**Kick-off: robot hand for glove control**

Several university labs want a robot right hand, with its wrist, that copies the hand of an operator in a sensor glove. They study remote handling and show it to visitors. Each order is for one hand. We expect ten a year, and details will differ between customers.

What it has to do:

- Have 23 separately driven axes, wrist included, so that the operator's movements are copied and not just approximated.
- Stay near human size: at most 280 mm from the wrist's bending axis to the tip of the straight middle finger.
- Hold a 0.3 kg tool for minutes, by a round handle about 30 mm thick.
- Bring the thumb to each of the four fingertips, and hold a 20 g pen that way.
- Close from open hand to fist in 0.5 s, empty.
- Bend the wrist at least 50° each way, and tilt it at least 15° toward the thumb and 25° away. The full bending travel may take 1 s.
- Weigh at most 1.5 kg complete, as it is carried between rooms.

Where it works: indoors and dry, upright on a bench, held down by M5 screws. Demonstrations last hours. Customers have a 6 V, 30 A supply with an XT60 lead, and a computer that sends the glove's pose over USB. A blocked finger must not burn out its drive. One switch within reach must stop all movement and leave the control running.

Labs repair it themselves with hand tools. Changing the drive of any finger joint must not mean taking the hand apart.

Cost: bought parts, material and outside work should stay under 1,500 euros a hand. We have no money for tooling. Processes and suppliers are open.

---

**What 23 axes and 0.3 kg ask for**

A human hand divides the axes well: four for each finger (spread and three bends), four for the thumb, one that cups the palm and two in the wrist.

- Grip: 0.3 kg weighs 2.9 N. With a friction of 0.3 the handle needs 9.8 N of squeeze. The palm gives half, so each finger presses with about 1.2 N.
- Wrist: bent 60° forward, the tool hangs 125 mm from the bending axis, which takes 0.37 N m. The hand itself, estimated at 0.35 kg with its centre 0.1 m out, takes 0.34 N m. Together that is 0.71 N m.

**Where 21 motors can go**

| Option | Result |
|---|---|
| Motors in palm and fingers | 21 small servos weigh 0.32 kg and add about 0.3 N m at the wrist; no room in a human-sized palm |
| One motor per finger, joints coupled | Light and cheap, but far from 23 axes |
| Motors in the forearm, bare ropes over wrist pulleys | Little friction, but every wrist movement pulls on every finger |
| Motors in the forearm, ropes in sheaths | Wrist and fingers stay nearly independent; bends cost pull |

I take the last. The sheaths pass an estimated 0.44 to 0.67 of the pull.

**Twenty sheaths for the fingers, not thirty-two**

If ropes pulled every joint both ways, each finger would need eight sheaths. The bending joints therefore get one rope and a return spring, and only the spreads and the thumb's sweep get a loop. That leaves five sheaths per finger. A knuckle spring of 0.7 mm wire gives 19 N mm in the straight joint (206,000 × 0.7⁴ × 1.57 / (128 × 4.5 × 7.08)), against an estimated 11 N mm of finger weight on a fully bent wrist.

The thumb's base and the palm's cupping move whole digits and need longer levers, so spring pistons open them and cables shorten the pistons. The little finger's metacarpal takes the ring finger's along, so one drive cups both.

**Servos, drums and speed**

The cost aim decides the servo. Bus servos with feedback, at an assumed 50 euros, would take 1,150 of the 1,500 euros. I use hobby servos and measure their current on the board.

The longest finger stroke is 15 mm. A drum of 6 mm radius winds 18.8 mm in a servo's 180°, so 3.7 mm is left for stretch. A 5 mm drum would leave about 0.6 mm. The 6 mm drum is also 24 rope diameters across for 0.5 mm steel rope.

Servos hold at most a third of their stall torque.

| Axes | Drive, stall torque | At the joint, held | Need |
|---|---|---|---|
| Knuckle bend | long micro, 0.34 N m | 0.06 N m (0.113 × 1.52 × 0.58 − 0.037 for the spring) | 1.2 N a finger, shared by its three links |
| Middle, end joint | micro, 0.22 N m | 0.035 and 0.023 N m, estimated | as above |
| Spreads, thumb sweep | micro | 0.055 N m, estimated | steer the digit |
| Thumb base, thumb knuckle, cupping | mini, 0.6 N m | 0.12, 0.11 and 0.08 N m, estimated | oppose the fingers |
| Wrist bend | standard, 1.1 N m, belt 30:14 | 0.75 N m (1.1 / 3 × 2.14 × 0.95) | 0.71 N m |
| Wrist tilt | the same, belt 48:16 | 1.05 N m | less, as it tilts 30° at most |

A wrist servo on the axis itself would hold only 0.37 N m, so both wrist axes get toothed belts. A ratio of 3 at the bend would ask 360° of a servo that has 270°; 30:14 asks 257°.

**A wrist between two plates**

The tilt shaft needs a bearing on each side, so the forearm has two plates, 28 mm apart. Sixteen servos sit on the back plate, five on the front one above the controller board. The centre piece tilts between the fork plates, and the hand's tongue bends in its cheeks, 20 mm further up. Both 6 mm shafts run in 686 ball bearings.

**One finger hinge, fourteen times**

A forked connector carries the spring between its lugs and turns with a 5 mm sleeve in two outer lugs. The rope leaves each link over a bell mouth of 4 mm radius, because a plain edge would kink it. A heel on the connector stops the straight joint.

**Materials and processes at ten a year**

About fifty different nylon shapes rule out moulds. Powder printing needs no supports, so slanted sheath bores and bell mouths come with the piece. The large flat forearm pieces go to cheaper filament printing.

| Pieces | Material, process | What it asks |
|---|---|---|
| Phalanges, pads, back plates | white PA12, powder printed, tumbled | 3 mm pad shells |
| Connectors, lugs, metacarpals, carpal block, pistons, centre piece | grey PA12, powder printed | bearing seats milled, pivot bores reamed |
| Drums, belt wheels, sheath comb | PA12, powder printed | wheel bores reamed |
| Servo plates, fork plates | PETG, filament | warm servos would soften PLA |
| Spacers, foot, tongue | PLA, filament | tongue on its side, so bending runs along the layers |
| Hinge sleeves | aluminium, turned | knurled to hold in the connector |
| Pivot and spread bushes | brass, turned | clamped end to end, so the joint stays free |
| Wrist shafts, sweep sleeve | stainless 303 ground bar | shafts cross-drilled for spring pins |
| Return and piston springs | spring wire, coiled | |
| Palm return strip | rubber sheet, cut | |
| Controller board | FR4, etched and reflowed | |

Bought: servos, belts and their pinions, bearings, rope, sheaths, screws, inserts and connectors.

**Sheaths and current**

The fingers' twenty sheaths bow out behind the forearm, to about 148 mm from its middle, so that they have slack for a fist on a bent wrist. A comb on the tilt wheel keeps them off the belt. The five loops have barrel adjusters; single strands are kept taut by their springs.

All servos stalled draw 26.4 A (14 × 0.8 + 4 × 1.2 + 3 × 1.8 + 2 × 2.5). The board splits this into two fused banks, and a two-pole switch on the foot cuts both while the logic stays on. A blocked servo is eased back to a third of its stall current, with a resettable fuse behind that.

**Building and repairing it**

Servos go into their plates first, then the plates onto the foot, then the wrist, the palm with its fingers, and the thumb last, as it covers the tongue's bolts. Ropes are threaded and clamped with the joints straight. To change a finger servo, slacken its rope, lift off the drum, unplug the lead, undo two ear screws and slide the servo sideways and out.

**Check against the brief**

| Target | Verdict |
|---|---|
| 23 driven axes | Met |
| 280 mm, wrist axis to fingertip | Met: 249 mm |
| 0.3 kg on a 30 mm handle | To be tested: estimated 0.3 to 0.7 kg by direction, so no margin in the worst one; if it slips there, the pads need a rubber facing. How warm the servos get over minutes of holding isn't shown either and must be measured |
| Thumb to each fingertip, 20 g pen | To be tested: ring and little finger need the palm cupped; 0.8 N at the tip holds about 50 g |
| Fist in 0.5 s | To be tested: 0.36 s unloaded for a full 180° of the slowest hand servo |
| Wrist 50° each way; 15° and 25° | Met: 60° each way; 20° and 30° |
| Wrist travel in 1 s | To be tested: 257° / 350°/s = 0.73 s unloaded |
| 1.5 kg | To be weighed: planned at 1.15 kg, but likely to come out heavier; that leaves less than 0.35 kg for the brakes and guards, so the pieces' masses must be added up before these are chosen |
| M5 screws; 6 V, 30 A; USB | Met for screws and supply: four 5.5 mm holes; 26.4 A. The board's USB controller, an Arduino Nano, is specified but not in the model yet |
| Blocked finger | To be tested with the control software |
| One stop switch | Not met yet: it cuts all servos and leaves the logic on, but there are no brakes, so the springs may open the fingers and a bent wrist may sink. Both wrist drives need brakes that close when power is cut, the bend's for more than 0.71 N m at its shaft, which adds weight. Each drum that works against a spring needs a drag, still to be worked out, that holds it but lets it wind in freely: friction both ways would take grip that the tool can't spare |
| Drive change | Met for the lowest row on each plate; to be tested for the others, where sheaths from below run over the servos and must bend aside |
| 1,500 euros | Not costed; hobby servos, tool-free nylon and the filament-printed forearm serve it, but prices for all bought and made pieces have to be added up before release |

Trade-offs I accept, save where a change is named:

- Handles over about 36 mm are held poorly, in the worst direction with as little as 0.05 kg.
- The wrist bend has only 5% in hand at its holding torque; a hand 40 g heavier would use that up. As the whole is likely to come out heavier than planned, holding the tool at full bend is to be tested. The sum also leaves out the stiffness of the sheaths that cross the wrist. If weight and sheaths use up the 5%, the bend needs a stronger servo.
- The hinges' bell mouths and the pistons' drums are only 14 to 16 rope diameters across, so the ropes are wear parts. Their life over hours of demonstrations isn't known yet; a cycling test must set the interval for changing them.
- Position is known only inside the servos, so rope stretch shows at the fingertips. There are no touch sensors.
- A finger spreads fully only if its neighbours make way.
- The wrist's two belts have no guards. Both need printed ones that keep fingers out of the pulleys and clear the sheaths, the comb and, as the wrist tilts, the fork plates. Their shape is still to be worked out: the bend's wheel sits less than 0.5 mm under the carpal block, so its guard can't simply close over the top.
- The tilt servo sits in a fork plate and would warm it, so both fork plates are PETG, like the other servo plates, though it is less stiff than PLA. The plate still needs a temperature test over a long demonstration.

The model that follows has no brakes, drags or belt guards yet. No hand goes to a lab before the belts are covered and the switch really stops it.

design.py (build123d, millimetres) builds the pieces and their assembly, and ends with product, the parts list, where each made piece names the folder of its shop programs. Its other words: bodies: what moves as one, the first standing still; joins: how the copies of a body hold; joints: a tree, each at 0 in the pose drawn; loops: pins that close a linkage; couples: gears, screws, belts and cables; followers: pushed along until they touch; springs: their two ends; cables: drawn only; order: each copy with the way it comes from, and how far; show: about six seconds of the product at work; stands: false if it is held, hung or bolted down; mounted: what a wall, door or bench holds; slings: cloth or cord fast to two bodies; yearly: how many are made in a year; spec: the ratings, loads, sizes and flows of such a product; drives: what moves each axis; tools: tool points with their payload. Part 1 of 4:

FILE: design.py
"""Biomimetic mechatronic right hand: 23 axes, moved by servos in its forearm through sheathed steel tendons."""

import functools
import math
from bisect import bisect
from collections import defaultdict, namedtuple
from contextlib import contextmanager
from itertools import accumulate

from build123d import *


X, Y, Z = Vector(1, 0, 0), Vector(0, 1, 0), Vector(0, 0, 1)  # to the thumb, to the back of the hand, up the arm
UP, DOWN = (Align.CENTER, Align.CENTER, Align.MIN), (Align.CENTER, Align.CENTER, Align.MAX)

# ---------------------------------------------------------------- fasteners and fits
PITCH = {2: 0.4, 3: 0.5}
HEAD_D, KEY_AF = {2: 3.8, 3: 5.5}, {2: 1.5, 3: 2.5}  # ISO 4762
BUTTON = {2: (3.5, 1.3, 1.3), 3: (5.7, 1.65, 2)}  # button heads, M3 to ISO 7380: across, high, key
NUT_AF, NUT_H, THIN_NUT_H, LOCK_NUT_H = 5.5, 2.4, 1.5, 4  # ISO 4032, ISO 4035 and ISO 10511 M3
WASHER_D, WASHER_T = {2: 5, 3: 7}, {2: 0.3, 3: 0.5}  # ISO 7089
INSERT_D, INSERT_L = 4, 4  # brass heat-set insert M3
SMALL_INSERT = (3, 3)  # and M2: across, long
PILOT = {2: 1.7, 3: 2.5}  # for thread-forming screws
CLEAR = {2: 2.3, 3: 3.3}
SINK = {2: 4.2, 3: 6}  # counterbores
RUN, SLIP = 0.3, 0.15  # play of printed pieces that move, and that are pushed together
GRIP, LEAD_IN = 0.05, 0.3  # interference of what is pressed into them, and the chamfer that leads it in

# ---------------------------------------------------------------- skeleton
WRIST_Z, WRIST_OFFSET, TONGUE_RISE = 330, 20, 29  # floor to tilt axis, on to the bend axis, on to the carpal block
KNUCKLE_L, TIP_L = 24, 26
Finger = namedtuple("Finger", "root fan roll bone proximal middle spread mcp pip dip")  # the last four: the angles it stands at
FINGERS = {
    "index": Finger((17.5, 0, 45), 4, 0, 53, 41, 27, 12, 20, 30, 20),
    "middle": Finger((-3, 0, 45), 2, 0, 50, 46, 29, 7, 30, 50, 20),
    "ring": Finger((-18, -2, 30), -7, 11, 57, 41, 27, -6, 45, 50, 20),
    "little": Finger((-38.5, -7.5, 29), -14, 23, 51, 30, 26, -2, 60, 50, 50),
}
TRAVEL = {"spread": (-20, 20), "mcp": (0, 90), "pip": (0, 100), "dip": (0, 80)}
CUP = {"ring": 20, "little": 30}
THUMB_ROOT, THUMB_LEAN, THUMB_TWIST = (32, -10, 8), 30, 10
CMC_AT, CMC_OPEN = (0, 10, 6), 75  # the base hinge on the swivel; the open metacarpal's angle to the sweep axis
THUMB_BONE, THUMB_PROXIMAL, THUMB_TIP = 57, 41, 31
THUMB_POSE = {"sweep": 54, "cmc": 27, "mcp": 55, "ip": 20}
THUMB_TRAVEL = {"sweep": (0, 110), "cmc": (0, 50), "mcp": (0, 75), "ip": (0, 80)}  # far enough to meet all four fingertips
WRIST_TRAVEL = {"tilt": (-30, 20), "bend": (-60, 60)}

# ---------------------------------------------------------------- the hinge that all digits share; its axis is x, z runs outward
LUG_R, LUG_T = 5.5, 3
SPRING_X, INNER_X = 3.1, 4.6  # half the spring's gap, half the width over the inner lugs
OUTER_X = INNER_X + RUN
TAB_W, TAB_T, TAB_HOLES = 5.4, 2.2, (8.2, 12.7)
CHEEK_W, CHEEK_L, THUMB_CHEEK_L, CHEEK_EYE = 8, 21, 18, 17
CHEEK_END = (4.5, 3, 8)  # a knuckle cheek's square end: thick, long, and where it has run out
CHEEK_THROAT, CHEEK_SLANT, CHEEK_FLARE, FERRULE_SEAT = (7, 4.8), 12, 18, 0.8  # a spread tendon goes into that end, and swings 16 degrees each way; (x, z) on the link
FERRULE, CABLE_FERRULE = (2, 2.4), (3, 3)  # crimped on the end of a spread tendon, and of a piston's cable
WASHER_SINK = 0.8
SLEEVE_D = 5  # knurled where the inner lugs hold it
SLEEVE_HOLE = SLEEVE_D + GRIP + RUN
SLEEVE_X = OUTER_X + LUG_T - WASHER_SINK + RUN  # half its length
LIP_Z = 4.3  # the back lips end this far from the axis; a heel across the inner lugs stops on one
HEEL_Y, CUP_HEEL, HEEL_TOP = (4.2, 6.3), 7.5, -1.2  # 10 N backward at a fingertip presses a heel with 10 MPa
SPRING_WAY = 20  # a return spring goes in under the heel, leaning this far to the palm side
Coil = namedtuple("Coil", "name wire turns preload settle", defaults=[0])  # a return spring of music wire, how far it is wound up in the straight joint, and how much further to allow for settling on its arbor
COILS = {  # 12, 19, 47 and 32 N mm there, under 1250 MPa fully bent
    "Return": Coil("Return spring", 0.6, 7, 100),
    "Knuckle": Coil("Knuckle spring", 0.7, 7, 90, 10),
    "Ring": Coil("Ring spring", 0.8, 6, 110),
    "Little": Coil("Return spring", 0.7, 7, 150),
}
WIRE_E, WIRE_G = 206000, 79300  # MPa
COIL_R, COIL_W, LEGS, LEG_SLANT = 4.5, 5.3, (7.5, 6), 15  # its legs lean in toward the middle of the nearer and the farther link
COIL_OUT, LEG_HOLE = COIL_R + 0.45, 1.2
LEG_Y = COIL_OUT - LEG_HOLE / 2  # a leg bears on the back wall of its hole
ARBOR_D, ARBOR_BORE, ARBOR_L = 7.5, SLEEVE_D + GRIP + SLIP, 2 * SPRING_X - RUN  # the springs that lift a whole digit ride on an arbor
STEM_X, STEM_PALM, STEM_L = 4, -5.6, 15.8
CLAMP_Y, CLAMP_Z, CLAMP_HALF = -6.3, 12.5, 3  # the raised land on which the tendon is clamped
STEM_BACK = [(4.8, 7), (0, 8.2), (0, 10.6), (CLAMP_Y + INSERT_L, 11.4), (CLAMP_Y + INSERT_L, 14.6), (-3.3, STEM_L)]  # (y, z)
CROSS_AT, CROSS_PIN = (-2.6, 8.4), (2, 16)  # the spring pin through phalanx and connector
PIN_RECESS, SIDE_HOLE = 4, (1.5, 1.2, 9.6)  # round that pin's ends; the small hole beside them: across, y, z
TENDON_D, TENDON_HOLE = 0.5, 1.2  # stainless rope, 7 x 19
SHEATH_D, SHEATH_HOLE = 2, 2.2  # close-wound steel coil with a PTFE liner and a black jacket; a drop of glue keeps each end in its socket
MOUTH_Y, TENDON_SLANT, SHEATH_STOP = -5, 52, 4  # where a tendon leaves a phalanx; its angle to the bone; its bare length inside
FLARE_R, WIDE_FLARE_R = 4, 6  # the curves of the bell mouths over which the tendons slide
CHIN_Z = -STEM_PALM * math.tan(math.radians(TRAVEL["pip"][1] / 2 + 2))  # where the connector's slope ends
PALM_FLAT = -5.4
SEAM_W, SEAM_DEPTH, BACK_SEAM_W = 1, 0.8, 1.8  # the seam is wider beyond a sheath's entry
ENTRY_SLOT, ENTRY_POCKET, ENTRY_DEPTH = (6, 1.3, 2.8), 4.5, 1.4  # a long phalanx has a cross slot there (long, wide, how far ahead), a short one a round pocket
THUMB_HOLE, THUMB_NUB = (5, 3.5, 4, 20), (5, -8, 26)  # the thumb tip's oval hole (long, wide, floor, z) and square nub (wide, top, z)

# Phalanges: rows of (z, half width, palm side, back); a negative z counts back from the next hinge or the tip.
PROXIMAL_ROWS = [
    (LIP_Z, 8.6, -4.8, 6.8), (5.2, 10, -6, 8), (7.5, 10.7, -6.8, 8.8), (13, 9.7, -7, 7.6),
    (-15, 7.8, -7, 6), (-9.5, 7.8, -6.6, 6.4), (-5.6, 8.6, -6.2, 7.4), (-LIP_Z, 7.8, -5.6, 6.6),
]
MIDDLE_ROWS = [
    (LIP_Z, 8.2, -4.8, 6.8), (5.2, 9.5, -5.6, 7.9), (7.5, 10.2, -6, 8.6), (12, 8.6, -5.8, 6.8),
    (-11, 7.2, -5.6, 5.7), (-8.5, 7.3, -5.8, 6.1), (-5.6, 8, -5.8, 7.1), (-LIP_Z, 7.4, -5.4, 6.5),
]
TIP_ROWS = [
    (LIP_Z, 7.8, -4.8, 6.7), (5.2, 8.9, -5.6, 7.5), (8, 9.6, -6, 7.7), (12, 9, -5.8, 6.2), (-9, 7.7, -5.6, 3.9),
    (-5, 7.8, -6, 3.8), (-2.2, 7.3, -5.4, 3.1), (-0.7, 6, -4, 1.8), (-0.01, 4.2, -2.7, 0.5),
]
THUMB_ROWS = [
    (LIP_Z, 10.5, -5, 7.4), (5.4, 12.2, -6.2, 8.8), (8.5, 13, -7, 9.8), (15, 11.2, -7.4, 8.8),
    (-16, 8.8, -7.4, 7.2), (-10, 8.8, -7, 7.2), (-5.8, 10.2, -6.4, 8.6), (-LIP_Z, 9.2, -5.6, 7.6),
]
THUMB_TIP_ROWS = [
    (LIP_Z, 9, -5, 7.4), (5.4, 10.6, -6, 8.6), (9, 11.8, -6.8, 9.6), (15, 11.4, -7, 8.6), (-10, 9.2, -7.2, 6.2),
    (-5.5, 9.2, -7.4, 5.6), (-2.4, 8.4, -6.4, 4.6), (-0.7, 6.8, -4.6, 2.8), (-0.01, 4.6, -3, 1.2),
]
FULLNESS, LOBE_DIP = 2.8, 0.8  # of the sections: 2 would be an ellipse; the dip between the two lobes of the back
PALM_STEP = (19, 22)  # a proximal phalanx is flat up to here, then ramps up to its belly

# ---------------------------------------------------------------- metacarpals and knuckles; z counts from the spread pivot
BONE_Y, BONE_X, RING_X, RING_NOSE = 3, 4.2, 10.7, 4.3
RING_SIDE, RING_NECK = (-5, -19), -33
WINDOW_X, WINDOW_Z, WINDOW_PEAK, BONE_EDGE = 6.5, (-5.5, -19), (3.8, -2.6), 0.5  # the window's shoulders slant up to the pivot's boss
PAD_HOLES, ROOT_BOLTS, ROOT_DEPTH, ROOT_NUT = (-24, -32), (1, 9), 3, -6.2
SPREAD_X, SPREAD_THROAT, SPREAD_SLANT, SPREAD_FLARE, SPREAD_STOP = 8.6, -4.5, 12, 24, 2.5  # the spread tendons slant through the ring from its back
LINK_X, LINK_T, LINK_TAIL, LINK_HEAD, PLATE_TOP = 4.5, 2.5, -14.6, 5.2, 17.6
LINK_Y, NUT_BOSS = BONE_Y + SLIP, (8.4, 0.4)
SPREAD_D, SPREAD_BORE, SPREAD_SEAT = 5, 5.03, 4.97  # the spread bush; it runs in the metacarpal's reamed bore, and is pressed into those of link and plate
SPREAD_L = 2 * (LINK_Y + LINK_T) + NUT_BOSS[1]
LINK_SCREWS, TAIL_W = (-11.7, -7.6, 7.6, 12.8), 4.6
MCP_MOUTH, MCP_LEAN, MCP_FLARE, MCP_STOP, MCP_SOCKET = (3.6, -7.2, 14.7), 12, 40, 3.6, (4.6, 9.6)  # the sheath stops short of the mouth, in a boss (across, long)
MCP_FLARE_L = FLARE_R * math.sin(math.radians(MCP_FLARE))
BASE_X, BASE_Y, BASE_L, BASE_SCREW, BASE_SEAT, BASE_NECK = 4, (-10, 1), 21, -16, 4, 8
PICKUP_AT, PICKUP_SKEW, PICKUP_W = (8, 15.7), 9, 3.6  # the little metacarpal's finger that takes the ring one along: (x, z) of its root
PICKUP_RATIO = 0.83  # degrees of the ring metacarpal for one of the little one
PICKUP = [(-8, -3), (0, -3), (7, 3), (16, 1), (16, 3.4), (7, 6.6), (1, 5.6), (-3, 3), (-8, 3)]  # its sole lies flat on 4 mm of that bone's back
STRIP_W, STRIP_T = 8, 1  # soft rubber, 40 Shore A
POST_W, POST_L, POST_TOP = 9, 15, 14

# ---------------------------------------------------------------- carpal block, thumb base and pistons
CARPAL_Y, CARPAL_H, CARPAL_R = (-9, 6), 22, 2.5
TOWER_RIB = (4, 1)  # along the notch: wide, high
NOTCH_X, TOWER = 12.5, [(-11, CARPAL_H), (-11, 58), (22, 58), (26, 53), (26, 43), (12.5, 37)]
WING_X, WING_Y, WING_TOP = (-14.5, 12), (-11.5, 5), -10
JAW_X, JAW_H, JAW_BOLTS, JAW_SEAT, JAW_NUT = (-28, 23), 17.5, (-5, -13), 18, -3.8
STEP_X, STEP_Y, STEP_H, LEDGE_SCREWS = 23, -4, 6, (15.7, 20)
LEDGE_R, LEDGE_Z, LEDGE_X, LEDGE_L, LEDGE_POST, LEDGE_FOOT = 8.5, (-11, -5.5), 11, 20.5, 12, -19
SMALL_BEARING = (3, 5.2, 10, 4)  # 623: bore, over the inner ring, outside, width
SWEEP_BUSH, SWEEP_FLANGE, BUSH_PLAY = (5, 7, 5), (11, 1), 0.04  # a plain bush above the bearing shares the thumb's tilting moment with it: bore, outside, length
SWEEP_R, SWEEP_Z, SWEEP_CLAMP_Z, SWEEP_RIM, COLUMN_R, COLUMN_H = 7.5, -2.2, -2.6, 8.2, 4, 25
THENAR_SCREWS, THENAR_SEAT = [(-4.5, 5), (-4.5, 11)], 14.6
THENAR_RIB_X, THENAR_RIB = (-2.4, 1), [(-11, 5), (-15.6, 5), (-18.5, 14), (-22.4, 28), (-22.4, 38), (-13.8, 17), (-11, 12)]  # inside that pad's neck: (y, z)
BARREL_AT, ROD_AT, PISTON_X = (-10, 19), (-3, 33), 8.4  # thumb pistons: (y, z) on the swivel and on the metacarpal
CUP_BARREL_AT, CUP_ROD_AT, CUP_X = (-9, -22), (-8, 38), WING_X[0] - 3.8  # palm piston: (y, z) from the little metacarpal's hinge
# Five lengths; how far the barrel's body stands behind the eyes; the rod's depth; (y, z) of the cable's clamp; the spring's active coils and free length.
Piston = namedtuple("Piston", "barrel rod closed stroke socket back deep clamp coils free")
PISTONS = {"Thumb": Piston(23.5, 32.6, 35.9, 15.25, 13, 0, 4.2, (-5.4, -1.5), 11, 36), "Palm": Piston(42, 35.5, 53.5, 6.55, 16, 2, 5.2, (-4, -4), 9, 20.5)}
BARREL_X, BARREL_Y, EYE_R = 3.3, 4.8, 4.5
ROD_W, ROD_R, ROD_ROOT, ROD_TOE, ROD_HEAD = 3.2, 1.4, 0.8, (4.4, 2, 2.5), 4  # a stalled servo bends no rod with more than 21 MPa
CLAMP_X, CLAMP_BOSS, ROD_FERRULE = 4.7, 5, 2.4  # the cable ends in a ferrule, sunk in the rod's head from this z
GUIDE_D, GUIDE_L = 6.1, 7.6  # a thumb's barrel runs on inside the spring, so that it guides the open rod over 12 mm
BARREL_SCREWS, BARREL_SEAT, BARREL_EAR = (3.4, 4, 2.5), 2.7, 4.4  # two screws join a barrel's halves: from its axis, and each from its mouth
BUSH_D, BUSH_BORE, BUSH_L, BUSH_FLANGE = 4.5, 3.1, 7.4, (7, 0.6)
TUBE_D, CABLE_D, TUBE_STOP = 4, 1, 6.5
TUBE_EXIT, TUBE_SLANT = -5.2, 14  # at the barrel's mouth: the cable pulls close to the rod, so that this doesn't cock
PUSH_SPRING_D, PUSH_WIRE = 7.2, 0.43  # the thumb's pair pushes 2.5 N open and 5.4 N closed
THUMB_PAD_SCREWS, THUMB_PAD_Y, THUMB_PAD_SEAT = (14, 20), 1.5, 16.4
EDGE_SCREWS, EDGE_SEAT = [(-1.8, 10), (-1.8, 15)], 1.2  # (y, z) on the palm barrel's body, and the x of their sunk heads

# Pads: rows of (z, x of the crown, y of the crown, radius across, arc to one side, arc to the other), and the lengths of their round ends.
PAD_T, PAD_SEAT, PLATE_SEAT = 3, -10.5, 16.6
DOME_PAD = [
    (57, 6, -14, 50, -15, 22), (66, 7, -15.5, 44, -17, 32), (80, 8, -19, 38, -18, 38),
    (96, 9, -22, 37, -19, 38), (106, 9, -21.8, 37, -18.5, 36), (112.5, 9, -19.5, 40, -18, 32),
], (4, 14)
RING_PAD = [
    (-44, 0, -13.5, 22, -8.5, 8.5), (-28, 0, -13.8, 22, -9, 9), (-8, 0, -15.8, 22, -10, 10.5),
    (9, 0, -18, 22, -11.5, 11.5), (17.8, 0, -18.4, 22, -11.5, 11.5),
], (8, 8)
LITTLE_PAD = [
    (-39, 0, -13.5, 22, -7, 7.5), (-26, 0, -14.2, 22, -7.5, 7.5), (-15, 0, -16, 26, -9, 7.5), (-7, 0, -17.2, 28, -16, 8),
    (0, 0, -17.8, 26, -23, 8.5), (9, 0, -18.4, 24, -22, 9), (17.8, 0, -18.4, 22, -17, 9),
], (6, 11)
EDGE_PAD = [
    (-4, 14, -17.5, 27, -24.5, -4), (4, 14, -19.5, 27.5, -28.5, 10), (15, 14, -21, 28, -40, 17), (27, 14, -21.5, 28, -41, 13),
    (40, 13, -21, 27.5, -42, -6), (50, 12, -20.5, 27, -38, -15), (59.5, 12, -19.5, 26, -28.5, -19),
], (5, 6)
THENAR_PAD = [
    (1, -4, -16, 40, -4, 6), (14, -2, -20, 36, -6.5, 10), (28, 0, -24, 32, -7, 15), (40, 2, -24, 30, -14, 18),
    (49, 5, -21, 28, -16, 18), (55, 8, -16, 24, -13, 15), (59, 11, -9, 22, -11, 11),
], (4, 4)
THUMB_PAD = [
    (1, 0, -13, 15, -23, -3), (12, 0, -15.8, 17.3, -31, -2), (28, 0, -16.3, 17.8, -31, -2),
    (40, 0, -15.5, 17.3, -26, -2), (49, 0, -13, 15.5, -23, -2),
], (6, 6)
BACK_PLATE = [
    (-64, 0, -19, 25, -5.2, 5.2), (-45, 0, -17.4, 25, -7, 7), (-28, 0, -17.1, 25, -8.4, 8.4),
    (-10, 0, -17.8, 25, -10.3, 10.3), (8, 0, -20, 25, -11.8, 11.8), (22, 0, -21, 25, -12.2, 12.2),
], (5, 9)

# ---------------------------------------------------------------- wrist; z counts from the tilt axis
TONGUE_W = 14
BEARING = (6, 8.2, 13, 5)  # 686
SHAFT_HOLE = BEARING[0] + 0.02  # reamed
SHAFT_PLAY, END_THREAD, END_DRILL = 0.01, 6.5, 7.5
SHAFT_PIN, TILT_PIN, PULLEY_PIN, PULLEY_PIN_IN = (2.5, 14), (2.5, 16), (2.5, 24), 10  # two spring pins key each link to its shaft, a long one the pulley
CHEEK_X, CHEEK_R, CENTRE_Y, CENTRE_TOP = (7.5, 14.5), 11, 13.5, 8
HANGER_X, HANGER_END, HANGER_PAD, CHEEK_FOOT = (-8, -1), -62, (3.5, -4), -1  # the pad under the bend servo: thick, up to z
CHEEK_SCREWS, CHEEK_LIP = (5.5, 5.2), 2  # the thumb side's cheek is screwed on, at these y and z either way, and a lip locates it
PLATE_Y, PLATE_T, BOSS_R, BOSS_T = 14, 5, 9.5, 6.5
FORK_OUTLINE, RIB_W = [(18, -30), (21, -66), (31, -76), (31, -115)], 4  # (half width, z)
FORK_RIM, FORK_KEYS, FORK_KEY = (2, 1), 13, (7, 10, 6)  # the raised rim; two dovetails (neck, head, long) locate each plate on the forearm
FORK_NODES = [(7.5, -9), (16, -32), (19.5, -72)]  # where its ribs meet
BELT_PITCH, BELT_W, BELT_BACK, BELT_LAND = 3, 9, 0.8, 0.38  # HTD 3M
BELT_TOOTH = [(0.35, 1.1), (0.64, 0.9), (0.85, 0.5), (0.95, 0)]  # half a tooth: along the belt, depth
GROOVE_W, GROOVE_DEPTH, TOOTH_R, PULLEY_FACE, FLANGE_T, FLANGE_RISE, HUB_D = 2.1, 1.3, 0.1, 10.2, 1.2, 1.3, 18
Stage = namedtuple("Stage", "pinion wheel belt pins")  # three numbers of teeth; the two pins of its link, from the middle
BEND, TILT = Stage(14, 30, 64, 3.5), Stage(16, 48, 92, 6.5)
TAKE_UP = 1.2  # a wrist servo slides this far on its ear screws, to tension its belt
BELT_PLANE, PINION_SEAT = 18.3, 17.4  # above a standard servo's ears; the belt runs as close to its case as it can
TILT_EARS, WHEEL_HOLLOW = PLATE_Y - 2.5, (13.5, 19.5)  # the last: from and to these radii
GUIDE_AT, GUIDE_LEAN = (58, 14), 40  # a comb on the tilt wheel holds the fingers' sheaths off the wheel and its belt: (y, z)
GUIDE_PITCH, GUIDE_EYE, GUIDE_BAR, GUIDE_FOOT = 11, 7.5, (13, 5), (32, 12, 3.5)  # an eye for each finger; its bar: wide, thick; its foot: long, wide, thick

# ---------------------------------------------------------------- servos, as sold; the ears' underside is z = 0, the output's axis is z
Servo = namedtuple("Servo", "length width ears ear_t hole_x hole_y hole up down axis collar collar_h gear spline teeth spline_h screw wire torque speed amps")
MICRO = Servo(22.8, 12.2, 32.3, 2.5, 27.8, 0, 2, 6.8, 15.9, 6.1, 11.6, 4, 5.6, 4.8, 21, 3, 2, 1.1, 0.22, 600, 0.8)
STRONG = Servo(22.8, 12.2, 32.3, 2.5, 27.8, 0, 2, 6.8, 18.4, 6.1, 11.6, 4, 5.6, 4.8, 21, 3, 2, 1.1, 0.34, 600, 1.2)  # the micro servo with a longer motor, for the knuckles
MINI = Servo(30, 13, 39.6, 2.5, 35.2, 0, 2, 6.8, 18.4, 6.5, 12.4, 4, 6, 4.8, 21, 3, 2, 1.1, 0.6, 500, 1.8)
STANDARD = Servo(40.4, 20, 54.5, 2.5, 49.5, 10, 4.4, 10, 26.7, 10.1, 13, 1.6, 10, 5.9, 25, 3.8, 3, 1.3, 1.1, 350, 2.5)
SERVOS = {"Micro": MICRO, "Knuckle": STRONG, "Mini": MINI, "Standard": STANDARD}
RATED_SHARE = 1 / 3  # of a servo's stall current and torque; the controller lets it hold no more
VOLTS, SHEATH_FRICTION, PISTON_EFFICIENCY, BELT_EFFICIENCY = 6, 0.1, 0.8, 0.95  # torque and amps are at stall, at these volts; steel rope in PTFE-lined sheaths
WINDOW_PLAY, LEAD_RISE, EAR_PAD = 0.5, 4, 0.6
LEAD_NOTCH, SIDE_STEP = (2.8, 4.6), 4.5  # a servo's lead goes in through this notch; a tendon's servo then steps sideways, over its screw holes
HORN_HUB, HORN_Z, HORN_ARM = 7.2, (11.3, 15), (6, 4.6, 2)  # a servo's own two-armed horn, its arms clipped to this length
# A pulley: the rope's radius, the rope, the grooves' z, the top; the clamp's thread, the radius of its land, and its lean, by which a driver clears the next servo.
Reel = namedtuple("Reel", "r rope grooves top clamp land lean")
REELS = {
    "Tendon": Reel(6, TENDON_D, [18.6], 21.2, 2, 6.2, 20),  # 24 ropes across; the longest stroke, 15 mm, leaves 3.7 mm of the servo's travel for the sheath's give
    "Palm": Reel(7, CABLE_D, [19.6], 23.2, 3, 7.5, 0),
    "Double": Reel(8, CABLE_D, [17.6, 21.6], 23.2, 3, 7.5, 0),
}
DRUM_RIM, DRUM_GROOVE, DRUM_FLANGE, FIRST_WRAP = 1.5, 1.6, 0.8, 45  # the last: degrees of rope on a drum when its joint is straight
DRUM_BASE, DRUM_HUB, DRUM_WALL, SPOKES, SPOKE_W = (7.5, 11.2, 14), 2.2, 1, 6, 1  # the base that takes the horn: radius, from z, to z
POST_AT, POSTS = 12, {"Micro": (9.5, 1.6), "Knuckle": (10, 2.2), "Mini": (12, 2.6)}  # a sheath's post: from the servo's axis; its length and wall
WEB_RIB_H, POST_SILL = 8, 3  # a rib on each web between the servos' windows; the mini servos' posts stand on a common sill
POST_HALF, POST_HOLE, POST_LEAN, POST_APART, SOCKET_DEPTH = 3, 1.5, 10, 4, 7
ADJUSTER, ADJUSTER_SOCKET, ADJUSTER_OUT = (10, 5, 7), 5, 3.5  # M3 barrel adjuster: thread's length, head across and long; as set it takes up 3.5 mm more, and lets out 2
SOCKET = {SHEATH_D: SHEATH_HOLE, TUBE_D: TUBE_D}

# ---------------------------------------------------------------- forearm, foot and board
FOOT_X, FOOT_Y, FOOT_T, FOOT_R, BENCH_HOLE = 64, (-68, 44), 6, 9, 5.5
FOOT_RAIL, FOOT_RIB = 16, 8  # an open frame: two rails carry the lugs and the bench bolts, and ribs tie them
ARM_TOP = WRIST_Z + FORK_OUTLINE[-1][1]
ARM_OUTLINE = [(58, FOOT_T), (58, 72), (FORK_OUTLINE[-1][0], ARM_TOP)]
SERVO_PITCH, SERVO_ROWS = 19.5, (180, 136, 92, 48)
BACK_BANK = [  # rows from the top, each from the little finger's side; the lowest row's sheaths run straightest
    ["ring spread", "middle spread", "index spread"],
    ["little spread", "ring dip", "middle dip", "index dip"],
    ["little dip", "ring pip", "middle pip", "index pip"],
    ["little pip", "little mcp", "ring mcp", "middle mcp", "index mcp"],
]
FRONT_BANK = [["thumb ip", "thumb sweep"], ["little cup", "thumb mcp", "thumb cmc"]]  # the lower row, which cups the palm and sets the thumb against four fingers, has mini servos
FRONT_ROWS = [(186.5, SERVO_PITCH), (140.5, 22)]  # z and pitch
SPACER_W, SPACER_L, SPACER_BOLTS, BOLT_SINK, ARM_RIB, ARM_HUB = 8, 24, (-7, 7), 3, 6, 9
SPLICE, SPACER, FOOT_LUG = (25.5, ARM_TOP), (43, 114), (53, FOOT_T + SPACER_L / 2)  # (x, z) of what holds the plates apart
ARM_WINDOW, SILL_WINDOW, TRUSS_REACH = [(20, 165), (38, 165), (30, 203), (20, 203)], [(0, 8), (48, 8), (48, 26), (0, 26)], 1.2  # the last: of the way to the board's posts
SPACER_WINDOW = (20, 6)  # in each spacer, and each lug of the foot
BOARD_W, BOARD_Y, BOARD_T, BOARD_R, BOARD_Z, BOARD_HOLES, STANDOFF_L = 92, (-36, 44), 1.6, 3, 58, (42, 32), 10
HEADER_PITCH, HEADER_BASE, HEADER_WAYS, HEADER_AT = 2.54, 2.5, 4, [(x, 29) for x in (-31.5, -19.5, -7.5, 7.5, 19.5, 31.5)]
PLUG_L, PIN_W, PIN_UP, PIN_DOWN = 14, 0.64, 6, 3
TERMINAL_AT, TERMINAL_PITCH, TERMINAL_SIZE, TERMINAL_ENTRY = (0, -29), 5.08, (20.3, 11.2, 18), 5.5
INLET_AT, INLET_SIZE, INLET_PITCH = (-27, -30), (15.5, 8.2, 16), 7.2  # XT60
LEAD_WINDOW = (74, 8, 107)  # width, height, z
SWITCH_RIM, SWITCH_CUT, SWITCH_DEPTH, SWITCH_TABS = (31, 25, 2.2), (28.5, 22), 17, [(x, y) for x in (0, 10) for y in (-5.5, 5.5)]
SWITCH_TAB, SWITCH_TILT = (0.8, 6.3, 9), 8
CONSOLE_Y, CONSOLE_W, CONSOLE_H, CONSOLE_L, CONSOLE_T = -102, 44, 33, 30, 2.4

# ---------------------------------------------------------------- the sheaths' ways
LANE_RISE = 45  # in front, the lower row's sheaths run straight this far, over the upper one
BUNDLE = [(-2.2, -0.8), (2.2, -0.8), (0, -0.8), (-1.1, 1.2), (1.1, 1.2)]  # a finger's five: spread, spread, knuckle, middle and end joint
BUNDLE_AT = {"index": (15, 16.3), "middle": (-2, 16.3), "ring": (-18, 12.8), "little": (-33, 10.3)}  # (x, y) behind the carpal block
PALM_LANE, BOW_DROP, BOWS = 14, 12, (116, 144, 146, 146)  # below the comb, each row's sheaths bow out to this y; that is the slack for a fist on a fully bent wrist
BACK_LANE, KNUCKLE_LOOP, FINGER_LOOP, MCP_LANE, TUBE_LANE = (5.9, 10.8), 13.5, 11.5, (6.2, 8, 24), -8
MCP_CROSSING = {"index": (9, -46), "middle": (10, -39), "ring": (7, -48), "little": (-8, -44)}  # where the knuckle's sheath goes over to the palm side
SHEATH_ENTRY, SPREAD_ENTRY, TAIL_L, CLAMP_RUN = 14, 32, 9, 40  # the last: degrees round a drum, from its groove up to the clamp
POWER_WIRE = 3  # 1.5 mm2


# ================================================================ where the links stand

def both(half):
    return -half, half


def point(frame, x=0, y=0, z=0):
    return (frame * Pos(x, y, z)).position


def way(frame, direction):
    return (point(frame, *direction) - frame.position).normalized()


def on(at, along):
    """The place of a screw or hole at a point, with its z axis along a direction."""
    return Plane(at, z_dir=along).location


def aimed(frame, x, start, end):
    """A piston's frame, which stands at (y, z) in a frame and points at another place, and the distance between the two."""
    target = (frame.inverse() * end).position
    dy, dz = target.Y - start[0], target.Z - start[1]
    return frame * Pos(x, *start) * Rot(-math.degrees(math.atan2(dy, dz)), 0, 0), math.hypot(dy, dz)


def belt_radii(stage):
    return [teeth * BELT_PITCH / math.tau for teeth in (stage.wheel, stage.pinion)]


def belt_span(stage):
    """The distance at which a stage's belt fits its two pulleys."""
    (big, small), length = belt_radii(stage), stage.belt * BELT_PITCH
    span = length / 3
    for _ in range(20):
        a = math.asin((big - small) / span)
        span = (length - big * (math.pi + 2 * a) - small * (math.pi - 2 * a)) / (2 * math.cos(a))
    return span


WRIST = Pos(0, 0, WRIST_Z)
TONGUE = WRIST * Pos(0, 0, WRIST_OFFSET)
HAND = TONGUE * Pos(0, 0, TONGUE_RISE)
FLIP = Rot(0, 180, 0)
ROOTS = {name: Pos(*f.root) * Rot(0, f.fan, 0) * Rot(0, 0, f.roll) for name, f in FINGERS.items()}  # in the carpal block
LEDGE = Pos(*THUMB_ROOT) * Rot(THUMB_LEAN, 0, 0)
THUMB_KNUCKLE = Pos(0, 0, THUMB_BONE) * Rot(0, 0, THUMB_TWIST)  # on the thumb's metacarpal
SPREAD_WAYS = [Pos(x, 0, SPREAD_THROAT) * Rot(SPREAD_SLANT, 0, 0) for x in both(SPREAD_X)]
LUG_AT = {side: Plane((side * OUTER_X, 0, 0), x_dir=Y * side, z_dir=X * side).location for side in (-1, 1)}  # on a hinge
CHEEK_WAY = Pos(0, CHEEK_THROAT[1] - KNUCKLE_L, CHEEK_THROAT[0] - OUTER_X) * Rot(90 - CHEEK_SLANT, 0, 0)  # in a cheek, with z the way out
SWEEP_CLAMP = Rot(0, 0, THUMB_TRAVEL["sweep"][1] / 2) * on((SWEEP_R - TENDON_D / 2, 0, SWEEP_CLAMP_Z), X)  # in front at half sweep
STRIP = {name: ROOTS[name] * on((0, -BONE_Y, f.bone + PAD_HOLES[0]), -Y) for name, f in FINGERS.items()}  # the rubber strip's lands
FRAME = {"forearm": Location(), "centre piece": WRIST, "palm": HAND}
for name, f in FINGERS.items():
    FRAME[f"{name} metacarpal"] = HAND * ROOTS[name] * Pos(0, 0, f.bone)
    FRAME[f"{name} knuckle"] = FRAME[f"{name} metacarpal"] * Rot(0, f.spread, 0)
    FRAME[f"{name} proximal"] = FRAME[f"{name} knuckle"] * Pos(0, 0, KNUCKLE_L) * Rot(f.mcp, 0, 0)
    FRAME[f"{name} middle"] = FRAME[f"{name} proximal"] * Pos(0, 0, f.proximal) * Rot(f.pip, 0, 0)
    FRAME[f"{name} tip"] = FRAME[f"{name} middle"] * Pos(0, 0, f.middle) * Rot(f.dip, 0, 0)
FRAME["thumb swivel"] = HAND * LEDGE * Rot(0, 0, -90 - THUMB_POSE["sweep"])
FRAME["thumb metacarpal"] = FRAME["thumb swivel"] * Pos(*CMC_AT) * Rot(THUMB_POSE["cmc"] - CMC_OPEN, 0, 0)
FRAME["thumb proximal"] = FRAME["thumb metacarpal"] * THUMB_KNUCKLE * Rot(THUMB_POSE["mcp"], 0, 0)
FRAME["thumb tip"] = FRAME["thumb proximal"] * Pos(0, 0, THUMB_PROXIMAL) * Rot(THUMB_POSE["ip"], 0, 0)
for name, x in (("inner", PISTON_X), ("outer", -PISTON_X)):
    FRAME[f"{name} barrel"], THUMB_PISTON_L = aimed(FRAME["thumb swivel"], x, BARREL_AT, FRAME["thumb metacarpal"] * Pos(0, *ROD_AT))
    FRAME[f"{name} rod"] = FRAME[f"{name} barrel"] * Pos(0, 0, THUMB_PISTON_L)
FRAME["cup barrel"], CUP_PISTON_L = aimed(HAND * ROOTS["little"], CUP_X, CUP_BARREL_AT, HAND * ROOTS["little"] * Pos(0, *CUP_ROD_AT))
FRAME["cup rod"] = FRAME["cup barrel"] * Pos(0, 0, CUP_PISTON_L)

BEND_SPAN, TILT_SPAN = belt_span(BEND), belt_span(TILT)
TILT_SIDE = STANDARD.length / 2 - STANDARD.axis  # the tilt servo's case is centred, so its output isn't
BEND_SERVO = Plane((HANGER_X[0] - HANGER_PAD[0], 0, WRIST_OFFSET - BEND_SPAN), x_dir=-Z, z_dir=-X).location  # from the tilt axis
TILT_SERVO = Plane((TILT_SIDE, TILT_EARS, -math.sqrt(TILT_SPAN**2 - TILT_SIDE**2)), x_dir=X, z_dir=Y).location
BEND_PIVOT = Plane((0, 0, 0), x_dir=-Z, z_dir=-X).location  # the middle of each shaft, with z toward its pulley and x toward its servo
TILT_PIVOT = Plane((0, 0, 0), x_dir=(TILT_SIDE, 0, TILT_SERVO.position.Z), z_dir=Y).location
BEND_HUB = BELT_PLANE - BEND_SERVO.position.X - CHEEK_X[1] - PULLEY_FACE / 2 - FLANGE_T  # the hubs bring both pulleys into their belts' planes
TILT_HUB = BELT_PLANE + TILT_EARS - PLATE_Y - BOSS_T - PULLEY_FACE / 2 - FLANGE_T
SERVO_AT = {
    joint: Plane(((k - (len(row) - 1) / 2) * pitch, side * (PLATE_Y + PLATE_T + EAR_PAD), z), x_dir=Z, z_dir=Y * side).location
    for side, bank, rows in ((1, BACK_BANK, [(z, SERVO_PITCH) for z in SERVO_ROWS]), (-1, FRONT_BANK, FRONT_ROWS))
    for row, (z, pitch) in zip(bank, rows) for k, joint in enumerate(row)
}
SERVO_KIND = {joint: "Mini" if joint in FRONT_BANK[1] else "Knuckle" if joint.endswith("mcp") else "Micro" for joint in SERVO_AT}
SERVO_KIND.update({"wrist tilt": "Standard", "wrist bend": "Standard"})
REEL_KIND = {joint: {"thumb cmc": "Double", "little cup": "Palm"}.get(joint, "Tendon") for joint in SERVO_AT}
TWO_WAY = [joint for joint in SERVO_AT if joint.endswith(("spread", "sweep"))]  # these have no spring: a loop of rope pulls them both ways
GUIDE = Pos(0, *GUIDE_AT) * Rot(GUIDE_LEAN, 0, 0)  # from the tilt axis
GUIDE_EYES = {name: GUIDE * Pos((1.5 - k) * GUIDE_PITCH, 0, 0) for k, name in enumerate(FINGERS)}
WHEEL_FACE = BELT_PLANE + TILT_EARS + PULLEY_FACE / 2 + FLANGE_T
GUIDE_SCREWS = [on((x, WHEEL_FACE, 0), Y) for x in both(GUIDE_FOOT[0] / 2 - GUIDE_FOOT[1] / 2)]
BOARD = Plane((0, -PLATE_Y - PLATE_T - STANDOFF_L, BOARD_Z), x_dir=X, z_dir=-Y).location
BOARD_POSTS = [(i * BOARD_HOLES[0], k * BOARD_HOLES[1]) for i in (-1, 1) for k in (-1, 1)]
LEAD_FROM = {**SERVO_AT, "wrist tilt": WRIST * TILT_SERVO, "wrist bend": WRIST * BEND_SERVO}
HEADER_SLOTS = [(x + (k - (HEADER_WAYS - 1) / 2) * HEADER_PITCH, y) for x, y in HEADER_AT for k in range(HEADER_WAYS)]
PLUG_AT = {joint: BOARD * Pos(*slot, BOARD_T + HEADER_BASE) for joint, slot in zip(sorted(LEAD_FROM, key=lambda j: round(LEAD_FROM[j].position.X)), HEADER_SLOTS)}
SWITCH = Plane((0, CONSOLE_Y, FOOT_T + CONSOLE_H / 2 - 1), x_dir=X, z_dir=-Y).location


def ear_holes(servo):
    middle = servo.axis - servo.length / 2
    return sorted({(middle + i * servo.hole_x / 2, k * servo.hole_y / 2) for i in (-1, 1) for k in (-1, 1)})


def runs(joint):
    """(y, z) on a servo at which each of its tendons leaves the pulley, and the size of that tendon's sheath."""
    reel = REELS[REEL_KIND[joint]]
    side = 1 if joint in sum(FRONT_BANK, []) else math.copysign(1, -SERVO_AT[joint].position.X - 1)
    return [(y, z) for y in (both(reel.r) if joint in TWO_WAY else [side * reel.r]) for z in reel.grooves], SHEATH_D if reel.rope == TENDON_D else TUBE_D


def adjusted(joint, run):
    """A loop's first sheath ends in a barrel adjuster. A single strand needs none: its spring keeps it taut, and its servo has travel to spare."""
    return joint in TWO_WAY and run == 0


def sockets(joint):
    """Where each of these tendons enters its post, with z along its sheath, which leans away from the forearm unless it has an adjuster."""
    apart = both(POST_APART / 2) if joint == "thumb cmc" else (0, 0)
    return [Pos(POST_AT, y + apart[run], z) * Rot(0, 90 - POST_LEAN * (not adjusted(joint, run)), 0) for run, (y, z) in enumerate(runs(joint)[0])]


def drum_clamp(reel):
    """The land in a pulley's rim on which its rope is clamped, clear above the horn."""
    return Rot(0, 0, 180) * Pos(reel.land, 0, sum(reel.grooves) / len(reel.grooves)) * Rot(0, 90 - reel.lean, 0)


def side_step(joint):
    """Along a servo's y, toward the middle of its plate: where it goes in."""
    at = SERVO_AT[joint]
    return math.copysign(SIDE_STEP, -(at.position.X + 1) * way(at, Y).X)


# ================================================================ features that many pieces use

def hole(d, depth, *places):
    """Holes that go down from each place, against its z axis."""
    with Locations(*places):
        Cylinder(d / 2, depth, align=DOWN, mode=Mode.SUBTRACT)


def boss(d, height, *places):
    with Locations(*places):
        Cylinder(d / 2, height, align=UP)


def screw_seat(size, depth, *places, room=20):
    """A counterbore above each place and a clearance hole below it."""
    with Locations(*places):
        Cylinder(SINK[size] / 2, room, align=UP, mode=Mode.SUBTRACT)
        Cylinder(CLEAR[size] / 2, depth, align=DOWN, mode=Mode.SUBTRACT)


def lead_in(d, *places):
    with Locations(*places):
        Cone(d / 2 - LEAD_IN, d / 2 + LEAD_IN, 2 * LEAD_IN, align=DOWN, mode=Mode.SUBTRACT)


def block(xs, ys, zs, mode=Mode.ADD, at=Location()):
    with Locations(at * Pos(sum(xs) / 2, sum(ys) / 2, sum(zs) / 2)):
        Box(*(abs(b - a) for a, b in (xs, ys, zs)), mode=mode)


def nut_pocket(depth, *places):
    for place in places:
        with BuildSketch(Plane(place)) as hexagon:
            RegularPolygon(NUT_AF / 2 + SLIP, 6, major_radius=False)
        extrude(hexagon.sketch, amount=depth, mode=Mode.SUBTRACT)


def eased(rows, stations, values):
    """Rows at the given values, on curves that pass through the rows at their stations and never overshoot them."""
    steps = [b - a for a, b in zip(stations, stations[1:])]
    rates = [[(v - u) / h for u, v in zip(a, b)] for a, b, h in zip(rows, rows[1:], steps)]
    slopes = [rates[0], *([2 * p * q / (p + q) if p * q > 0 else 0 for p, q in zip(a, b)] for a, b in zip(rates, rates[1:])), rates[-1]]
    out = []
    for value in values:
        k = min(max(bisect(stations, value) - 1, 0), len(steps) - 1)
        t, h = (value - stations[k]) / steps[k], steps[k]
        out.append([(1 + 2 * t) * (1 - t) ** 2 * a + t * (1 - t) ** 2 * h * p + t * t * (3 - 2 * t) * b + t * t * (t - 1) * h * q for a, b, p, q in zip(rows[k], rows[k + 1], slopes[k], slopes[k + 1])])
    return out


def bone_rows(rows, length, count=19):
    """A phalanx's rows at even steps along its outline."""
    rows, stations = [(z % length, *rest) for z, *rest in rows], [0]
    for a, b in zip(rows, rows[1:]):
        stations.append(stations[-1] + math.hypot(b[0] - a[0], 2 * max(abs(v - u) for u, v in zip(a[1:], b[1:]))))
    return eased(rows, stations, [stations[-1] * k / (count - 1) for k in range(count)])


def bone_section(z, half, palm, back, count=16):
    spots = []
    for k in range(count):
        turn = math.tau * (k / count - 0.25)
        c, s = math.cos(turn), math.sin(turn)
        reach = (abs(c) ** FULLNESS + abs(s) ** FULLNESS) ** (-1 / FULLNESS)
        spots.append((half * c * reach, (palm + back) / 2 + (back - palm) / 2 * s * reach - LOBE_DIP * (k == count // 2), z))
    return Face(Wire([Edge.make_spline(spots, periodic=True, parameters=list(range(count + 1)))]))


def pad_sections(pad, wall=PAD_T, count=24):
    """Sections of a curved shell with round edges and round ends; a thinner wall gives its core."""
    rows, (low, high) = pad
    first, last, turns = rows[0][0], rows[-1][0], [math.radians(a) for a in range(14, 91, 4)]
    stations = [(first + low * (1 - math.cos(a)), math.sin(a)) for a in turns] + [(last - high * (1 - math.cos(a)), math.sin(a)) for a in reversed(turns)]
    run = [0, *accumulate(math.hypot(b[0] - a[0], min(20, 5 * low) * (b[1] - a[1])) for a, b in zip(stations, stations[1:]))]
    stations = eased(stations, run, [run[-1] * k / (count - 1) for k in range(count)])
    sections = []
    for z, share in stations:
        (_, x, y, radius, start, end), ahead = eased(rows, [r[0] for r in rows], [z, z + 0.01])
        steep = math.hypot(1, (ahead[2] - y) / 0.01)
        half = wall / 2 * steep * math.sqrt(min(1, 0.15 + min(z - first, last - z) / PAD_T))
        middle, reach, core = (start + end) / 2 / radius, max((end - start) / 2 * share - half, 0.3) / radius, radius - PAD_T / 2 * steep
        spot = lambda a, r: (x + r * math.sin(a), y + radius - r * math.cos(a), z)
        a, b = middle - reach, middle + reach
        corners = [spot(a, core + half), spot(b, core + half), spot(b, core - half), spot(a, core - half)]
        crowns = [spot(middle, core + half), spot(b + half / core, core), spot(middle, core - half), spot(a - half / core, core)]
        sections.append(Face(Wire([Edge.make_three_point_arc(p, crown, q) for p, crown, q in zip(corners, crowns, corners[1:] + corners)])))
    return sections


def pad_posts(pad, d, *places):
    """Posts that rise from each place into a pad's wall."""
    wider = [(*row[:4], row[4] - d / 2, row[5] + d / 2) for row in pad[0]], (1, 1)
    core = Solid.make_loft([face.outer_wire() for face in pad_sections(wider, PAD_T / 3, 12)])
    return [min(Solid.make_cylinder(d / 2, 30, Plane(place)).cut(core).solids(), key=lambda s: (s.center() - place.position).length) for place in places]


@functools.cache
def hinge_room(travel):
    """What a link leaves free round a hinge that lies above it: the lugs' circle, and a slope on the palm side for half the travel."""
    slope = math.tan(math.radians(travel / 2 + 2))
    with BuildPart() as room:
        with BuildSketch(Plane.YZ):
            Circle(LUG_R + RUN)
            Polygon((0, 0), (-12, 0), (-12, -12 * slope), align=None)
        extrude(amount=20, both=True)
    return room.part


@functools.cache
def lug_seats(width, length):
    """Recesses for two outer lugs, their screws' pilot holes, and the hole for a spring's leg."""
    with BuildPart() as seats:
        with BuildSketch(Plane.YZ.offset(OUTER_X), Plane.YZ.offset(-OUTER_X - 10)):
            SlotCenterPoint((0, -(length - width / 2) / 2), (0, 0), width + 2 * SLIP)
        extrude(amount=10)
        boss(PILOT[2], 4 * OUTER_X, *[on((-2 * OUTER_X, 0, -z), X) for z in TAB_HOLES])
        boss(LEG_HOLE, LEGS[0] + 0.6, Rot(-LEG_SLANT, 0, 0) * on((-COIL_W / 2, LEG_Y, 0), -Z))
    return seats.part


TAB_L = TAB_HOLES[-1] + TAB_W / 2


@functools.cache
def bell_mouth(d, angle, neck, reach=1, radius=FLARE_R):
    """A hole that rises to z = 0 and flares out above it, so that a rope leaves it over a curve and not over an edge."""
    with BuildPart() as mouth:
        with BuildSketch(Plane.XZ):
            with BuildLine():
                curve = JernArc((d / 2, 0), (0, 1), radius, -angle)
                rim = curve @ 1 + curve % 1 * reach
                Polyline(curve @ 1, rim, (0, rim.Y), (0, -neck), (d / 2, -neck), curve @ 0)
            make_face()
        revolve(axis=Axis.Z)
    return mouth.part


def tendon_way(travel):
    """The throat of the bell mouth before a hinge, with z the way out; its curve runs out along the palm side where the link ends."""
    end = max(LIP_Z, -MOUTH_Y * math.tan(math.radians(travel / 2 + 2)))
    return Pos(0, MOUTH_Y + FLARE_R, RUN - end) * Rot(TENDON_SLANT, 0, 0) * Pos(0, -FLARE_R - TENDON_HOLE / 2, 0)


def knuckle_way(side):
    """The mouth of one of a knuckle plate's two sockets, with z the way out."""
    return Pos(side * MCP_MOUTH[0], *MCP_MOUTH[1:]) * Rot(0, -side * MCP_LEAN, 0)


def sheath_way(throat):
    """The slanting bore in which a sheath comes in from the back and ends, and the tendon's way on to the palm side."""
    add(throat * bell_mouth(TENDON_HOLE, TENDON_SLANT, SHEATH_STOP + 1, 3), mode=Mode.SUBTRACT)
    hole(SHEATH_HOLE, 20, throat * Pos(0, 0, -SHEATH_STOP))


@functools.cache
def inner_lugs(heel=HEEL_Y[1]):
    """A hinge's two inner lugs and the heel that joins them; the link that they belong to lies above."""
    sole = 0.05 - LIP_Z
    with BuildPart() as lugs:
        with BuildSketch(Plane.YZ.offset(SPRING_X), Plane.YZ.offset(-INNER_X)):
            Circle(LUG_R)
            Polygon((0, 0), (LUG_R - 2.5, sole), (heel, sole), (heel, HEEL_TOP), (LUG_R - 0.5, -HEEL_TOP), align=None)
        extrude(amount=INNER_X - SPRING_X)
        block(both(INNER_X), (HEEL_Y[0], heel), (sole, HEEL_TOP))
    return lugs.part

def open_inner_lugs(at=Location()):
    """The sleeve's bore, the spring's gap and the slot for its leg."""
    hole(2 * (COIL_OUT + RUN), 2 * SPRING_X, at * on((SPRING_X, 0, 0), X))
    hole(SLEEVE_D, 2 * INNER_X, at * on((INNER_X, 0, 0), X))
    lead_in(SLEEVE_D, *[at * on((side * INNER_X, 0, 0), X * side) for side in (-1, 1)])
    deep, front = LEGS[1] + 2, COIL_OUT - LEG_HOLE
    with BuildSketch(Plane(at * Rot(LEG_SLANT, 0, 0) * Plane.YZ.offset((COIL_W + LEG_HOLE) / 2).location)) as slot:
        Polygon((COIL_OUT, 0), (COIL_OUT, deep), (front, deep), (front - deep * math.tan(math.radians(LEG_SLANT + SPRING_WAY)), 0), align=None)
    extrude(slot.sketch, amount=-LEG_HOLE, mode=Mode.SUBTRACT)


# ================================================================ digits

def make_phalanx(rows, length, near, far=None, belly=False):
    """A white body between a hinge of travel near and, unless it is a tip, one of travel far."""
    dense, hinge = bone_rows(rows, length), Pos(0, 0, length)
    flat_to = PALM_STEP[0] if belly else STEM_L + 1
    with BuildPart() as phalanx:
        loft([bone_section(*row) for row in dense])
        with BuildSketch(Plane.YZ):  # the seam round its middle
            Rectangle(40, 4 * length)
            with BuildLine():
                inner = [row for row in dense if far or row[0] < length - SEAM_DEPTH][::2]
                palm = Spline(*[((max(y, PALM_FLAT) if z < flat_to else y) + SEAM_DEPTH, z) for z, _, y, _ in inner])
                back = Spline(*[(y - LOBE_DIP - SEAM_DEPTH, z) for z, _, _, y in inner])
                Polyline(palm @ 0, ((palm @ 0).X, 0), ((back @ 0).X, 0), back @ 0)
                top = length + 2 if far else length - SEAM_DEPTH
                Polyline(palm @ 1, ((palm @ 1).X + 1, top), ((back @ 1).X - 1, top), back @ 1)
            make_face(mode=Mode.SUBTRACT)
        extrude(amount=SEAM_W / 2, both=True, mode=Mode.SUBTRACT)
        with BuildSketch(Plane.YZ):  # the flat round the tendon's clamp
            Polygon((PALM_FLAT, 0), (PALM_FLAT, flat_to), (PALM_FLAT - 4, flat_to + 2 * (PALM_STEP[1] - PALM_STEP[0])), (PALM_FLAT - 4, 0), align=None)
        extrude(amount=20, both=True, mode=Mode.SUBTRACT)
        add(FLIP * hinge_room(near), mode=Mode.SUBTRACT)
        with BuildSketch(Plane.YZ):  # pocket for the connector's stem, which seats on its stepped floor
            Polygon((-10, 0), (STEM_BACK[0][0], 0), *STEM_BACK[:-1], (STEM_BACK[-1][0], STEM_L + RUN), (-10, STEM_L + RUN), align=None)
        extrude(amount=STEM_X + SLIP, both=True, mode=Mode.SUBTRACT)
        hole(CROSS_PIN[0], 40, on((20, *CROSS_AT), X))
        for d, spot in ((PIN_RECESS, CROSS_AT), (SIDE_HOLE[0], SIDE_HOLE[1:])):
            hole(d, 10, *[on((side * CROSS_PIN[1] / 2, *spot), -X * side) for side in (-1, 1)])
        if far:
            add(hinge * hinge_room(far), mode=Mode.SUBTRACT)
            add(hinge * lug_seats(TAB_W, TAB_L), mode=Mode.SUBTRACT)
            throat, waist = hinge * tendon_way(far), min(row[3] for row in rows) - LOBE_DIP
            entry = throat.position.Z - (waist - throat.position.Y) / math.tan(math.radians(TENDON_SLANT))
            sheath_way(throat)
            block(both(BACK_SEAM_W / 2), (waist - ENTRY_DEPTH + RUN, 20), (entry, length), Mode.SUBTRACT)
            if belly:
                block(both(ENTRY_SLOT[0] / 2), (waist - ENTRY_DEPTH, 20), [entry + ENTRY_SLOT[2] + z for z in both(ENTRY_SLOT[1] / 2)], Mode.SUBTRACT)
            else:
                hole(ENTRY_POCKET, 10, on((0, waist - ENTRY_DEPTH, entry + ENTRY_DEPTH), -Y))
    return phalanx.part


def make_proximal_phalanx(length):
    return make_phalanx(PROXIMAL_ROWS if length > 35 else MIDDLE_ROWS, length, TRAVEL["mcp"][1], TRAVEL["pip"][1], belly=length > 35)


def make_middle_phalanx(length):
    return make_phalanx(MIDDLE_ROWS, length, TRAVEL["pip"][1], TRAVEL["dip"][1])


def make_fingertip():
    return make_phalanx(TIP_ROWS, TIP_L, TRAVEL["dip"][1])


def make_thumb_phalanx():
    return make_phalanx(THUMB_ROWS, THUMB_PROXIMAL, THUMB_TRAVEL["mcp"][1], THUMB_TRAVEL["ip"][1], belly=True)


def make_thumb_tip():
    (long, wide, floor, hole_z), (nub, top, nub_z) = THUMB_HOLE, THUMB_NUB
    with BuildPart() as tip:
        add(make_phalanx(THUMB_TIP_ROWS, THUMB_TIP, THUMB_TRAVEL["ip"][1]))
        with BuildSketch(Plane.XZ.offset(-floor)), Locations((0, hole_z)):
            SlotOverall(long, wide, rotation=90)
        extrude(amount=-10, mode=Mode.SUBTRACT)
        with BuildSketch(Plane.XZ), Locations((0, nub_z)):
            RectangleRounded(nub, nub, nub / 5)
        extrude(amount=-top)
    return tip.part


def make_connector():
    with BuildPart() as connector:
        add(inner_lugs())
        with BuildSketch(Plane.YZ):
            Polygon((0, 0), (STEM_BACK[0][0], 0), *STEM_BACK, (CLAMP_Y, STEM_L), (CLAMP_Y, CLAMP_Z - CLAMP_HALF), (STEM_PALM, CHIN_Z), align=None)
        extrude(amount=STEM_X, both=True)
        open_inner_lugs()
        hole(CROSS_PIN[0], 2 * STEM_X, on((STEM_X, *CROSS_AT), X))
        hole(INSERT_D, INSERT_L + 1, on((0, CLAMP_Y, CLAMP_Z), -Y))
    return connector.part


def make_outer_lug(width, length, thick):
    """An outer lug lies on z = 0, with its tab along -y."""
    with BuildPart() as lug:
        Cylinder(LUG_R, LUG_T, align=UP)
        chamfer(lug.edges().sort_by(Axis.Z)[-1], 0.5)
        with BuildSketch():
            SlotCenterPoint((0, -(length - width / 2) / 2), (0, 0), width)
        extrude(amount=thick)
        hole(WASHER_D[3] + 2 * RUN, WASHER_SINK, Pos(0, 0, LUG_T))
        hole(SLEEVE_HOLE, LUG_T, Pos(0, 0, LUG_T))
        lead_in(SLEEVE_HOLE, FLIP)
        hole(CLEAR[2], LUG_T, *[Pos(0, -y, LUG_T) for y in TAB_HOLES])
    return lug.part


def head_recess():
    """In a cheek, for its two screws."""
    hole(CLEAR[2], LUG_T, *[Pos(0, -y, LUG_T) for y in TAB_HOLES])
    with BuildSketch(Plane.XY.offset(TAB_T)) as recess:
        SlotCenterPoint((0, -sum(TAB_HOLES) / 2), (0, -TAB_HOLES[0]), BUTTON[2][0] + RUN)
    extrude(recess.sketch, amount=LUG_T, mode=Mode.SUBTRACT)


def make_hinge_lug():
    return make_outer_lug(TAB_W, TAB_L, TAB_T)


def make_thumb_cheek():
    with BuildPart() as cheek:
        add(make_outer_lug(CHEEK_W, THUMB_CHEEK_L, LUG_T - 0.5))
        head_recess()
    return cheek.part


def make_knuckle_cheek():
    """A spread tendon enters its end through a bell mouth; the link's side shuts the ferrule in."""
    (thick, long, run_out), seat, pocket = CHEEK_END, CHEEK_WAY * Pos(0, 0, -FERRULE_SEAT), FERRULE[0] + RUN
    with BuildPart() as cheek:
        add(make_outer_lug(CHEEK_W, CHEEK_L - 1, LUG_T - 0.5))
        with BuildSketch(Plane.YZ), Locations((-CHEEK_L, 0)):
            Polygon((0, 0), (run_out, 0), (run_out, LUG_T - 0.5), (long, thick), (0, thick), align=None)
        extrude(amount=CHEEK_W / 2, both=True)
        fillet(cheek.edges().filter_by(Axis.Z).group_by(Axis.Y)[0], 1)
        head_recess()
        add(CHEEK_WAY * bell_mouth(TENDON_HOLE, CHEEK_FLARE, FERRULE_SEAT + 1, radius=WIDE_FLARE_R), mode=Mode.SUBTRACT)
        with BuildSketch(Plane(seat)):
            SlotCenterPoint((0, -LUG_T / 2), (0, 0), pocket)
        extrude(amount=-FERRULE[1] - RUN, mode=Mode.SUBTRACT)
        hole(SIDE_HOLE[0], thick, Pos(0, -CHEEK_EYE, thick))
    return cheek.part


def make_pivot_sleeve():
    with BuildPart() as sleeve:
        Cylinder((SLEEVE_D + GRIP) / 2, 2 * SLEEVE_X)
        chamfer(sleeve.edges().filter_by(GeomType.CIRCLE), LEAD_IN)
        Hole(3 / 2)
    return sleeve.part


def make_spring_arbor():
    """It slips over a knuckle's sleeve inside the spring, and keeps the coils off the connector."""
    with BuildPart() as arbor:
        Cylinder(ARBOR_D / 2, ARBOR_L)
        Hole(ARBOR_BORE / 2)
        lead_in(ARBOR_BORE, *[on((0, 0, side * ARBOR_L / 2), Z * side) for side in (-1, 1)])
    return arbor.part


def coil_turns(kind, angle=0):
    return COILS[kind].turns + (2 * LEG_SLANT + angle) / 360


def coil_radius(kind, angle):
    """A return spring's coils close in as it is wound up."""
    return COIL_R * coil_turns(kind) / coil_turns(kind, angle)


def make_return_spring(kind, angle):
    """A torsion spring, wound up about x by its hinge's angle: one leg goes down into the nearer link, the other into the connector."""
    coil = Plane((-COIL_W / 2, 0, 0), x_dir=Y, z_dir=X) * Edge.make_helix(COIL_W / coil_turns(kind, angle), COIL_W, coil_radius(kind, angle))
    with BuildPart() as spring:
        with BuildLine() as path:
            add(coil)
            Line(coil @ 0 - coil % 0 * LEGS[0], coil @ 0)
            Line(coil @ 1, coil @ 1 + coil % 1 * LEGS[1])
        with BuildSketch(Plane(coil @ 0 - coil % 0 * LEGS[0], z_dir=coil % 0)):
            Circle(COILS[kind].wire / 2)
        sweep(path=path.wire(), is_frenet=True)
    return spring.part


def link_outline(top):
    with BuildSketch(Plane.XZ) as outline:
        SlotCenterPoint((0, (LINK_TAIL + LINK_X) / 2), (0, 0), 2 * LINK_X)
        with Locations((0, top / 2)):
            Rectangle(2 * LINK_X, top)
    return outline.sketch
